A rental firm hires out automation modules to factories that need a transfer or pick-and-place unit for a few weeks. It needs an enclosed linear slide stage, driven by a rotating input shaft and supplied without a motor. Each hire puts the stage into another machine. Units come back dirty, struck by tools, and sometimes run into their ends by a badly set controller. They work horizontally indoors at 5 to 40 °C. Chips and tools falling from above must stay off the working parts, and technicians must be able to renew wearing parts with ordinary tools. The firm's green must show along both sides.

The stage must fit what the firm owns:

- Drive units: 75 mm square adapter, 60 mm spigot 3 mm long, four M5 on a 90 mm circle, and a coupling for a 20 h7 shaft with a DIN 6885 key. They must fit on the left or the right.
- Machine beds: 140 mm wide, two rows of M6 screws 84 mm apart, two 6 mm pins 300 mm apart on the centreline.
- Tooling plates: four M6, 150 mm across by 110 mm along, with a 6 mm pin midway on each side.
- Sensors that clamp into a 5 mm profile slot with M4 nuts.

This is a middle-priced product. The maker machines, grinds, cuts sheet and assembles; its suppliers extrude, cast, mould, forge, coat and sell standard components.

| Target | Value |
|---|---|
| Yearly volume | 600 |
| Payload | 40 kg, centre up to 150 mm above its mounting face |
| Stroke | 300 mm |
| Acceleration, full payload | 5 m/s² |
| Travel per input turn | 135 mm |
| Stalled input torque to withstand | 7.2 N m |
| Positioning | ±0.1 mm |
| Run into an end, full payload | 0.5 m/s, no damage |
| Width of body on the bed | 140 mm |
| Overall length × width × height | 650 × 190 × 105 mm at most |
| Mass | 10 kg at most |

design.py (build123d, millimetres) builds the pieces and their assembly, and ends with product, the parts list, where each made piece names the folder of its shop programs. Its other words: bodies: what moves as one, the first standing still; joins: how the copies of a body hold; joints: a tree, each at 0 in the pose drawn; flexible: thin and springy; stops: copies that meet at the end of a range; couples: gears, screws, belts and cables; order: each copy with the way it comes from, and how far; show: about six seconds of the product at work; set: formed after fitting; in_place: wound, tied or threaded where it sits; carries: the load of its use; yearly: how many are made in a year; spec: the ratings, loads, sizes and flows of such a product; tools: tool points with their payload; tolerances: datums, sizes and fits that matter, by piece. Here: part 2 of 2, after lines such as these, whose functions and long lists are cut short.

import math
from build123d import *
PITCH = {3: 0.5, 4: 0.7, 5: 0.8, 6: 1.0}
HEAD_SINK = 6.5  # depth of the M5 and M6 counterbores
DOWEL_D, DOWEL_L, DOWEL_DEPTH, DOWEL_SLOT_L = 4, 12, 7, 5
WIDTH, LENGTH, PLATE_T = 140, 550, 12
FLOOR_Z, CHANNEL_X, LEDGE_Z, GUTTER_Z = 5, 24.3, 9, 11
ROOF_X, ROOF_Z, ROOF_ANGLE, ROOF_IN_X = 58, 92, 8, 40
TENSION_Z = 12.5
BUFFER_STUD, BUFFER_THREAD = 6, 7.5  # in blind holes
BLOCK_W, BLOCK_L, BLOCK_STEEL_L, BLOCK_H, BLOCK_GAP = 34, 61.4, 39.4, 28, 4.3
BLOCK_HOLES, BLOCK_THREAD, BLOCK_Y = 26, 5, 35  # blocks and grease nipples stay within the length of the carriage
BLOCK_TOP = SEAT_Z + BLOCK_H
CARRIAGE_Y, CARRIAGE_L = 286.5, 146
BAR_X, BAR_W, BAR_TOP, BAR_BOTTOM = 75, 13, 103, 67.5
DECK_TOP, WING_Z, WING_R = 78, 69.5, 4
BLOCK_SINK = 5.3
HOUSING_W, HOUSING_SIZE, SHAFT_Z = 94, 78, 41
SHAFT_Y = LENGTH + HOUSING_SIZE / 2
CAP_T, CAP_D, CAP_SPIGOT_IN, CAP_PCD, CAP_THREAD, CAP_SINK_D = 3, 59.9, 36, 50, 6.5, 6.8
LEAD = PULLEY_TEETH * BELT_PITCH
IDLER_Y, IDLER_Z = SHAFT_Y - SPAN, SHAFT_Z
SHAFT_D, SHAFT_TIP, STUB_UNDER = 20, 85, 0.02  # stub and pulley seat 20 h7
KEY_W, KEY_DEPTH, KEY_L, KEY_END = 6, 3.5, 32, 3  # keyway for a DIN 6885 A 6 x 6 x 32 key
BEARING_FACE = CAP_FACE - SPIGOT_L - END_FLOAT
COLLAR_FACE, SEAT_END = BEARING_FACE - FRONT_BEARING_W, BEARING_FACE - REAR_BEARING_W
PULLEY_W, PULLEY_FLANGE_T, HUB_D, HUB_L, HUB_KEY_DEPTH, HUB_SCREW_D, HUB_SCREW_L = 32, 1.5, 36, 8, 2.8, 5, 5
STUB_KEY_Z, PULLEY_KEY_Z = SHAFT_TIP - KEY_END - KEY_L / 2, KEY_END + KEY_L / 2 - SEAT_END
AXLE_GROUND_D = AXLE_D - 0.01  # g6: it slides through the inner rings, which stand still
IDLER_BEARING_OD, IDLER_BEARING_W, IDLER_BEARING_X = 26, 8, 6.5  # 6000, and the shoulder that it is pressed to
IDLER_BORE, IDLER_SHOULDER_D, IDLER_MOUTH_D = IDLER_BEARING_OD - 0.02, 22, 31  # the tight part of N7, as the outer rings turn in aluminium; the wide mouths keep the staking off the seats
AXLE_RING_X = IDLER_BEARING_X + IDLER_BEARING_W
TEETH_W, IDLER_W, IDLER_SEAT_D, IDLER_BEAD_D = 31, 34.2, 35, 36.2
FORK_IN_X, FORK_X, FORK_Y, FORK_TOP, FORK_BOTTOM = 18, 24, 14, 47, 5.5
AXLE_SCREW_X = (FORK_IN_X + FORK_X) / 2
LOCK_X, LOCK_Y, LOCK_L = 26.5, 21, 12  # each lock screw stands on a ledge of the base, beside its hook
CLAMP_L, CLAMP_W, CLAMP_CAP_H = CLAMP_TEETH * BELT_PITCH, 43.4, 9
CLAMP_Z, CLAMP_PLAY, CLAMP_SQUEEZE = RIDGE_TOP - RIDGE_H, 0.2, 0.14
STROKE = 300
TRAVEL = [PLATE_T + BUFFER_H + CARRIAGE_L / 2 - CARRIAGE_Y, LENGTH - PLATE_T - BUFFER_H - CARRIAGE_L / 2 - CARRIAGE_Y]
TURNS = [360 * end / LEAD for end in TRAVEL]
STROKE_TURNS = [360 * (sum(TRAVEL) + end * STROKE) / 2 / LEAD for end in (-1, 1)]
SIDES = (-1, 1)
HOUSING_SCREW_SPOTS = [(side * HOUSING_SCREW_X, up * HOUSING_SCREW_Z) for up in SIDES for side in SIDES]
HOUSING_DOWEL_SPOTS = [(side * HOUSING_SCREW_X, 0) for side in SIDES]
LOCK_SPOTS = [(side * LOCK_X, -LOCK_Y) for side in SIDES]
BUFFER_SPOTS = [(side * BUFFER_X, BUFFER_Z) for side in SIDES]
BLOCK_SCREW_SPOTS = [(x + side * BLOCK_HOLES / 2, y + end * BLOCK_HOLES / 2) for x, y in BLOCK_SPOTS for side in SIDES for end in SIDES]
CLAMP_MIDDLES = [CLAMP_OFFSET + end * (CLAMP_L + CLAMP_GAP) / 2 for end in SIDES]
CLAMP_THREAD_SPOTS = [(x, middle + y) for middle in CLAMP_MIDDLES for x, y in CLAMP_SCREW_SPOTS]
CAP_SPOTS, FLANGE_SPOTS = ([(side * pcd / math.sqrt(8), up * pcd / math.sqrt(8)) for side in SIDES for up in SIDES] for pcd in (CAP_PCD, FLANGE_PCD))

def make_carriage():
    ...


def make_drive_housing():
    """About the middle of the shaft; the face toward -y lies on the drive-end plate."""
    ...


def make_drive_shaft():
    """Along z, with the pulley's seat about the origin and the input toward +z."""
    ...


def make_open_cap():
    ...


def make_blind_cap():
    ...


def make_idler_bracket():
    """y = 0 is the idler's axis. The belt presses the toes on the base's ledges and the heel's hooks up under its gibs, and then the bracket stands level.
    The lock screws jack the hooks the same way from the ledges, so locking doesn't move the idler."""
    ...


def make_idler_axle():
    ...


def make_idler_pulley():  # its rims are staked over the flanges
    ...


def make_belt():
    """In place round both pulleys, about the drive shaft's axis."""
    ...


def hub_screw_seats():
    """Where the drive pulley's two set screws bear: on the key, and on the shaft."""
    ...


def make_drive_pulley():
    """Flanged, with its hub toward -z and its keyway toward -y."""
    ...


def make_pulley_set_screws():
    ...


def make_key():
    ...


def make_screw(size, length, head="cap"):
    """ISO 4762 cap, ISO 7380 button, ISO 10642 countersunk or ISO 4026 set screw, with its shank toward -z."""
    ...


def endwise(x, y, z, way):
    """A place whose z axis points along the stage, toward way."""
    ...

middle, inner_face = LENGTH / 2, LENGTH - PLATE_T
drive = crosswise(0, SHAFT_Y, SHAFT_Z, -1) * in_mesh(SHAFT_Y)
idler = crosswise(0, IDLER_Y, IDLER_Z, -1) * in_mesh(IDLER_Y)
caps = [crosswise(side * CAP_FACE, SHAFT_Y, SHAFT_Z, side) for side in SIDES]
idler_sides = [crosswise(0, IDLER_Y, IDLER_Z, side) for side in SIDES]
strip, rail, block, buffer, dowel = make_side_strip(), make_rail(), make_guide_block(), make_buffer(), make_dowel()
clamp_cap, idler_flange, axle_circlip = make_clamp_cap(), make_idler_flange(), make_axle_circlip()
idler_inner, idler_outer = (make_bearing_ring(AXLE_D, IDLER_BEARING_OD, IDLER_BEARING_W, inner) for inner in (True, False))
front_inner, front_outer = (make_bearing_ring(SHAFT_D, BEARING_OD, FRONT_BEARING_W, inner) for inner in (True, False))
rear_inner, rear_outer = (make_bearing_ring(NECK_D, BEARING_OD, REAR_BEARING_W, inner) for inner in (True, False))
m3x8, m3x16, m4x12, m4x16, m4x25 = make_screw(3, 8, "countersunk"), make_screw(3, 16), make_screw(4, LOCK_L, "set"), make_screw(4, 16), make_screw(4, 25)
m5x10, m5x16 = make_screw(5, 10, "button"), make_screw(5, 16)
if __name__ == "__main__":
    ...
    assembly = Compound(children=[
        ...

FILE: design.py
        Location((0, CARRIAGE_Y, 0)) * make_carriage(),  # Carriage-1
        *[Location((x, CARRIAGE_Y + y, DECK_TOP - BLOCK_SINK)) * m4x25 for x, y in BLOCK_SCREW_SPOTS],  # Block screw
        *[Location((0, CARRIAGE_Y + y, CLAMP_Z)) * clamp_cap for y in CLAMP_MIDDLES],  # Clamp cap
        *[Location((x, CARRIAGE_Y + y, CLAMP_Z + CLAMP_CAP_H)) * m3x16 for x, y in CLAMP_THREAD_SPOTS],  # Clamp screw
        Location((0, SHAFT_Y, SHAFT_Z)) * make_belt(),  # Belt-1
        Location((0, SHAFT_Y, SHAFT_Z)) * make_drive_housing(),  # Drive housing-1
        *[endwise(x, LENGTH - DOWEL_L / 2, SHAFT_Z + z, 1) * dowel for x, z in HOUSING_DOWEL_SPOTS],  # Housing dowel
        *[endwise(x, inner_face + HEAD_SINK, SHAFT_Z + z, -1) * m5x16 for x, z in HOUSING_SCREW_SPOTS],  # Housing screw
        drive * make_drive_shaft(),  # Drive shaft-1
        drive * Location((0, KEY_DEPTH - SHAFT_D / 2, PULLEY_KEY_Z), (90, 0, 90)) * make_key(),  # Pulley key-1
        drive * make_drive_pulley(),  # Drive pulley-1
        drive * make_pulley_set_screws(),  # Pulley set screws-1
        drive * Pos(0, 0, COLLAR_FACE) * front_inner,  # Front bearing inner ring-1
        drive * Pos(0, 0, COLLAR_FACE) * front_outer,  # Front bearing outer ring-1
        drive * Pos(0, 0, -BEARING_FACE) * rear_inner,  # Rear bearing inner ring-1
        drive * Pos(0, 0, -BEARING_FACE) * rear_outer,  # Rear bearing outer ring-1
        caps[0] * make_open_cap(),  # Open cap-1
        caps[1] * make_blind_cap(),  # Blind cap-1
        *[place * Pos(x, y, CAP_T - (CAP_SINK_D - 6.72) / 2) * m3x8 for place in caps for x, y in CAP_SPOTS],  # Cap screw
        Location((0, IDLER_Y, 0)) * make_idler_bracket(),  # Idler bracket-1
        idler_sides[0] * make_idler_axle(),  # Idler axle-1
        *[endwise(side * AXLE_SCREW_X, IDLER_Y + FORK_Y, IDLER_Z, 1) * m3x16 for side in SIDES],  # Axle screw
        idler * make_idler_pulley(),  # Idler pulley-1
        *[place * Pos(0, 0, TEETH_W / 2) * idler_flange for place in idler_sides],  # Idler flange
        *[place * Pos(0, 0, IDLER_BEARING_X) * idler_inner for place in idler_sides],  # Idler bearing inner ring
        *[place * Pos(0, 0, IDLER_BEARING_X) * idler_outer for place in idler_sides],  # Idler bearing outer ring
        *[place * Pos(0, 0, AXLE_RING_X) * axle_circlip for place in idler_sides],  # Axle circlip
        endwise(0, HEAD_SINK, TENSION_Z, -1) * make_screw(6, 30),  # Tension screw-1
        *[Location((x, IDLER_Y + y, LEDGE_Z + LOCK_L)) * m4x12 for x, y in LOCK_SPOTS],  # Lock screw
        *[endwise(x, CARRIAGE_Y + end * CARRIAGE_L / 2, z, end) * buffer for end in SIDES for x, z in BUFFER_SPOTS],  # Buffer
    ])


def copies(name, last, first=1):
    return [f"{name}-{k}" for k in range(first, last + 1)]


def put(names, way, travel):
    return {"put": names, "from": way, "travel": travel}


def made(folder, material, finish="anodised aluminium"):
    return {"folder": folder, "material": material, "finish": finish}


EXTRUDED, MILLED = "aluminium 6063-T6", "aluminium 6061-T6"
GUIDE = {"bought": "profile rail and carriage 15, standard, 480 long, two carriages, 11.4 kN", "material": "bearing steel", "finish": "ground steel"}
REAR_BEARING = {"bought": "ball bearing 6302-2RS, 15 x 42 x 13", "material": "bearing steel", "finish": "ground steel"}
IDLER_BEARING = {"bought": "ball bearing 6000-2RS C3, 10 x 26 x 8", "material": "bearing steel", "finish": "ground steel"}  # C3: the tight seat takes up part of its play
PULLEY = {"bought": "timing pulley HTD 5M, 27 teeth, 30 mm belt, bore 20, keyway"}
HUB_THREADS = [{"d": HUB_SCREW_D, "pitch": PITCH[HUB_SCREW_D], "from": list(seat.position), "to": list((seat * Pos(0, 0, HUB_SCREW_L)).position)} for seat in hub_screw_seats()]
ABOVE, LEFT, RIGHT, FRONT, REAR = [0, 0, 1], [-1, 0, 0], [1, 0, 0], [0, -1, 0], [0, 1, 0]
SLOPE = math.radians(ROOF_ANGLE)

product = {
    "name": "Enclosed belt-driven linear stage 140",
    "yearly": 600,
    "pieces": {
        "Base": made("base", EXTRUDED),
        "Cover": made("cover", EXTRUDED),
        "Carriage": made("carriage", EXTRUDED),
        "Side strip": made("side_strip", "PVC", "#6fbfa8 plastic"),
        "Idler end plate": made("idler_end_plate", MILLED),
        "Drive end plate": made("drive_end_plate", MILLED),
        "Drive housing": made("drive_housing", MILLED),
        "Drive shaft": made("drive_shaft", "steel C45", "nickel steel"),
        "Open cap": made("open_cap", MILLED, "#1c1c1e anodised"),
        "Blind cap": made("blind_cap", MILLED, "#1c1c1e anodised"),
        "Idler bracket": made("idler_bracket", MILLED),
        "Idler axle": made("idler_axle", "steel C45", "blackened steel"),
        "Idler pulley": {**made("idler_pulley", MILLED, "aluminium"), "set": True},
        "Idler flange": made("idler_flange", "aluminium 5052-H32", "aluminium"),
        "Clamp cap": made("clamp_cap", MILLED, "aluminium"),
        "Rail": {**GUIDE, "grams": 696},
        "Guide block": {**GUIDE, "grams": 180, "threads": [
            {"male": False, "d": 4, "pitch": PITCH[4], "from": [x, y, BLOCK_H], "to": [x, y, BLOCK_H - BLOCK_THREAD]}
            for x in (-BLOCK_HOLES / 2, BLOCK_HOLES / 2) for y in (-BLOCK_HOLES / 2, BLOCK_HOLES / 2)]},
        "Belt": {"bought": "timing belt round-tooth 5 mm (HTD 5M), 30 wide, cut from the roll, 1210 long, polyurethane with steel cords", "material": "TPU", "finish": "black rubber", "grams": 160, "flexible": True},
        "Drive pulley": {**PULLEY, "material": "aluminium 6061", "finish": "anodised aluminium", "grams": 105, "threads": [{"male": False, **thread} for thread in HUB_THREADS]},
        "Pulley set screws": {**PULLEY, "material": "steel 45H", "finish": "black steel", "grams": 1.25, "threads": [{"male": True, **thread} for thread in HUB_THREADS]},
        "Pulley key": {"bought": "parallel key DIN6885 A 6 x 6 x 32, steel C45", "material": "steel C45", "finish": "bright steel", "grams": 8.68},
        "Front bearing inner ring": {"bought": "BEARING 6004"},  # all four bearings are sealed, 2RS
        "Front bearing outer ring": {"bought": "BEARING 6004"},
        "Rear bearing inner ring": {**REAR_BEARING, "grams": 24},
        "Rear bearing outer ring": {**REAR_BEARING, "grams": 58},
        "Idler bearing inner ring": {**IDLER_BEARING, "grams": 5},
        "Idler bearing outer ring": {**IDLER_BEARING, "grams": 14},
        "Axle circlip": {"bought": "shaft circlip DIN 471 10 x 1, groove 9.6 x 1.1", "material": "spring steel", "finish": "blackened spring steel", "grams": 0.43},
        "Buffer": {"bought": "stop buffer 20 x 30, polyurethane, with steel disc and stud M4 x 6", "material": "TPU", "finish": "black rubber", "grams": 12,
                   "threads": [{"male": True, "d": 4, "pitch": PITCH[4], "from": [0, 0, 0], "to": [0, 0, -BUFFER_STUD]}]},
        "Slot nut": {"bought": "T-slot nut for profile, slot 5, M4, drop-in with round back and ball, steel", "material": "mild steel", "finish": "zinc steel", "grams": 2.2,
                     "threads": [{"male": False, "d": 4, "pitch": PITCH[4], "from": [0, 0, 0.8], "to": [0, 0, -3.7]}]},
        "Plate dowel": {"bought": "ISO2338 4x12"},
        "Housing dowel": {"bought": "ISO2338 4x12"},
        "Plate screw": {"bought": "ISO4762 M5x16", "finish": "blackened steel"},
        "Housing screw": {"bought": "ISO4762 M5x16", "finish": "blackened steel"},
        "Cover screw": {"bought": "ISO7380 M5x10", "finish": "stainless steel"},
        "Rail screw": {"bought": "ISO4762 M4x16", "finish": "blackened steel"},
        "Block screw": {"bought": "ISO4762 M4x25", "finish": "blackened steel"},
        "Clamp screw": {"bought": "ISO4762 M3x16", "finish": "blackened steel"},
        "Axle screw": {"bought": "ISO4762 M3x16", "finish": "blackened steel"},
        "Cap screw": {"bought": "ISO10642 M3x8", "finish": "blackened steel"},
        "Tension screw": {"bought": "ISO4762 M6x30", "finish": "stainless steel"},
        "Lock screw": {"bought": "ISO4026 M4x12", "finish": "blackened steel"},
    },
    "bodies": {
        "frame": ["Base-1"],
        "carriage": ["Carriage-1", *copies("Guide block", 4), *copies("Block screw", 16), *copies("Clamp cap", 2), *copies("Clamp screw", 8), *copies("Buffer", 4)],
        "shaft": ["Drive shaft-1", "Pulley key-1", "Drive pulley-1", "Pulley set screws-1", "Front bearing inner ring-1", "Rear bearing inner ring-1"],
        "idler": ["Idler pulley-1", *copies("Idler flange", 2), *copies("Idler bearing outer ring", 2)],
    },
    "joins": [  # the screws on the carriage, the axle screws and the buffers' studs also have medium threadlocker
        *[[name, "Base-1", "press"] for name in copies("Plate dowel", 4)],
        *[[name, "Drive housing-1", "press"] for name in copies("Housing dowel", 2)],
        *[[name, "Drive shaft-1", "press"] for name in ("Front bearing inner ring-1", "Rear bearing inner ring-1")],
        *[[name, "Idler pulley-1", "press"] for name in copies("Idler bearing outer ring", 2)],
        *[["Idler pulley-1", name, "stake"] for name in copies("Idler flange", 2)],
        *[[name, "Idler axle-1", "snap"] for name in copies("Axle circlip", 2)],
    ],
    "joints": [
        {"name": "travel", "type": "slide", "on": "frame", "moves": "carriage", "at": [0, CARRIAGE_Y, BLOCK_TOP], "axis": REAR, "range": TRAVEL},
        {"name": "input", "type": "hinge", "on": "frame", "moves": "shaft", "at": [0, SHAFT_Y, SHAFT_Z], "axis": LEFT, "range": TURNS},
        {"name": "idler", "type": "hinge", "on": "frame", "moves": "idler", "at": [0, IDLER_Y, IDLER_Z], "axis": LEFT},
    ],
    "stops": [{"joint": "travel", "at": at, "between": pair} for at, pair in zip(TRAVEL, (["Buffer-1", "Idler end plate-1"], ["Buffer-3", "Drive end plate-1"]))],
    "couples": [
        {"follows": "travel", "drive": "input", "ratio": LEAD / 360, "between": ["Carriage-1", "Drive pulley-1"], "belt": "Belt-1"},
        {"follows": "idler", "drive": "input", "between": ["Idler pulley-1", "Drive pulley-1"], "belt": "Belt-1"},
    ],
    "tools": [{"on": "Carriage-1", "at": [0, CARRIAGE_Y, BAR_TOP], "payload_kg": 40}],
    "carries": [{"on": ["Carriage-1"], "newtons": 400}],
    "order": [
        {"put": ["Base-1"]},
        put(copies("Side strip", 2), FRONT, LENGTH),
        put(["Slot nut-1"], FRONT, 30),
        put(copies("Plate dowel", 2), FRONT, 15),
        put(copies("Plate dowel", 4, 3), REAR, 15),
        put(copies("Rail", 2), ABOVE, 50),
        put(copies("Rail screw", 16), ABOVE, 70),  # the left row is tightened later, with the carriage run along it
        put(["Guide block-2", "Guide block-4"], FRONT, 380),
        put(["Guide block-1", "Guide block-3"], FRONT, 300),
        {"group": "spindle", "steps": [
            {"put": ["Drive shaft-1"]},
            put(["Front bearing inner ring-1", "Front bearing outer ring-1"], LEFT, 65),
            put(["Pulley key-1"], FRONT, 10)]},
        {"group": "drive unit", "steps": [
            {"put": ["Drive housing-1"]},
            put(copies("Housing dowel", 2), FRONT, 15),
            put(["Drive pulley-1", "Pulley set screws-1"], FRONT, 70),  # lies in the pocket's round end; its set screws are tightened through the pocket's mouth once the shaft is in
            put(["@spindle"], LEFT, 100),
            put(["Rear bearing inner ring-1", "Rear bearing outer ring-1"], RIGHT, 25),  # pressed by its inner ring, with the shaft standing on its stub
            put(["Blind cap-1"], RIGHT, 15),
            put(copies("Cap screw", 8, 5), RIGHT, 20),
            put(["Open cap-1"], LEFT, 55),
            put(copies("Cap screw", 4), LEFT, 55),
            put(["Drive end plate-1"], FRONT, 20),
            put(copies("Housing screw", 4), FRONT, 30)]},
        put(["@drive unit"], REAR, 30),
        put(copies("Plate screw", 8, 5), REAR, 110),
        {"group": "axle", "steps": [
            {"put": ["Idler axle-1"]},
            put(["Axle circlip-1"], LEFT, 15)]},
        {"group": "idler", "steps": [
            {"put": ["Idler pulley-1"]},
            put(["Idler flange-1"], LEFT, 10),
            put(["Idler flange-2"], RIGHT, 10),
            put(["Idler bearing inner ring-1", "Idler bearing outer ring-1"], LEFT, 15),
            put(["Idler bearing inner ring-2", "Idler bearing outer ring-2"], RIGHT, 15),
            put(["@axle"], LEFT, 50),
            put(["Axle circlip-2"], RIGHT, 15)]},
        {"group": "idler unit", "steps": [
            {"put": ["Idler bracket-1"]},
            put(["@idler"], ABOVE, 40),
            put(copies("Axle screw", 2), REAR, 40)]},
        put(["@idler unit"], FRONT, 80),
        {"group": "carriage", "steps": [
            {"put": ["Carriage-1"]},
            put(copies("Buffer", 2), FRONT, 20),
            put(copies("Buffer", 4, 3), REAR, 20)]},
        put(["@carriage"], ABOVE, 45),
        put(copies("Block screw", 16), ABOVE, 50),
        {"put": ["Belt-1"], "in_place": "threaded"},  # one end is pushed in under the drive pulley, and a turn of the shaft winds it round; both ends are then laid in the carriage's teeth
        put(copies("Clamp cap", 2), ABOVE, 40),
        put(copies("Clamp screw", 8), ABOVE, 40),
        put(["Idler end plate-1"], FRONT, 20),
        put(copies("Plate screw", 4), FRONT, 30),
        put(["Tension screw-1"], FRONT, 40),  # draws each run of the belt to 450 N, and carries that pull
        put(copies("Lock screw", 2), ABOVE, 80),  # 1 N m
        put(["Cover-1"], ABOVE, 25),
        *[put([name], [side * math.sin(SLOPE), 0, math.cos(SLOPE)], 25) for name, side in zip(copies("Cover screw", 4), SIDES * 2)],
    ],
    "show": [{"move": {"input": STROKE_TURNS[1]}, "seconds": 1.5}, {"move": {"input": STROKE_TURNS[0]}, "seconds": 3}, {"move": {"input": 0}, "seconds": 1.5}],
    "tolerances": {  # the idler bearings' seats, drawn at the middle of their bands
        "Idler pulley": {"features": [{"at": [IDLER_BORE / 2, 0, side * (IDLER_BEARING_X + IDLER_BEARING_W / 2)], "size": "JS6"} for side in SIDES]},
        "Idler axle": {"features": [{"at": [AXLE_GROUND_D / 2, 0, 0], "size": "js6"}]},
    },
    "spec": {
        "size": [LENGTH + HOUSING_SIZE, SHAFT_TIP + BAR_X + BAR_W / 2, BAR_TOP],
        "grams": 9500,
        "work": [{"drive": "input", "by": "motor", "out": "travel", "travel": STROKE, "newtons": 240}],  # 40 kg at 5 m/s2, and friction
        "loads": [{"joint": "input", "newton_metres": 7.2}],  # greatest input torque: the stall torque of a 750 W servo, coupled directly
    },
}
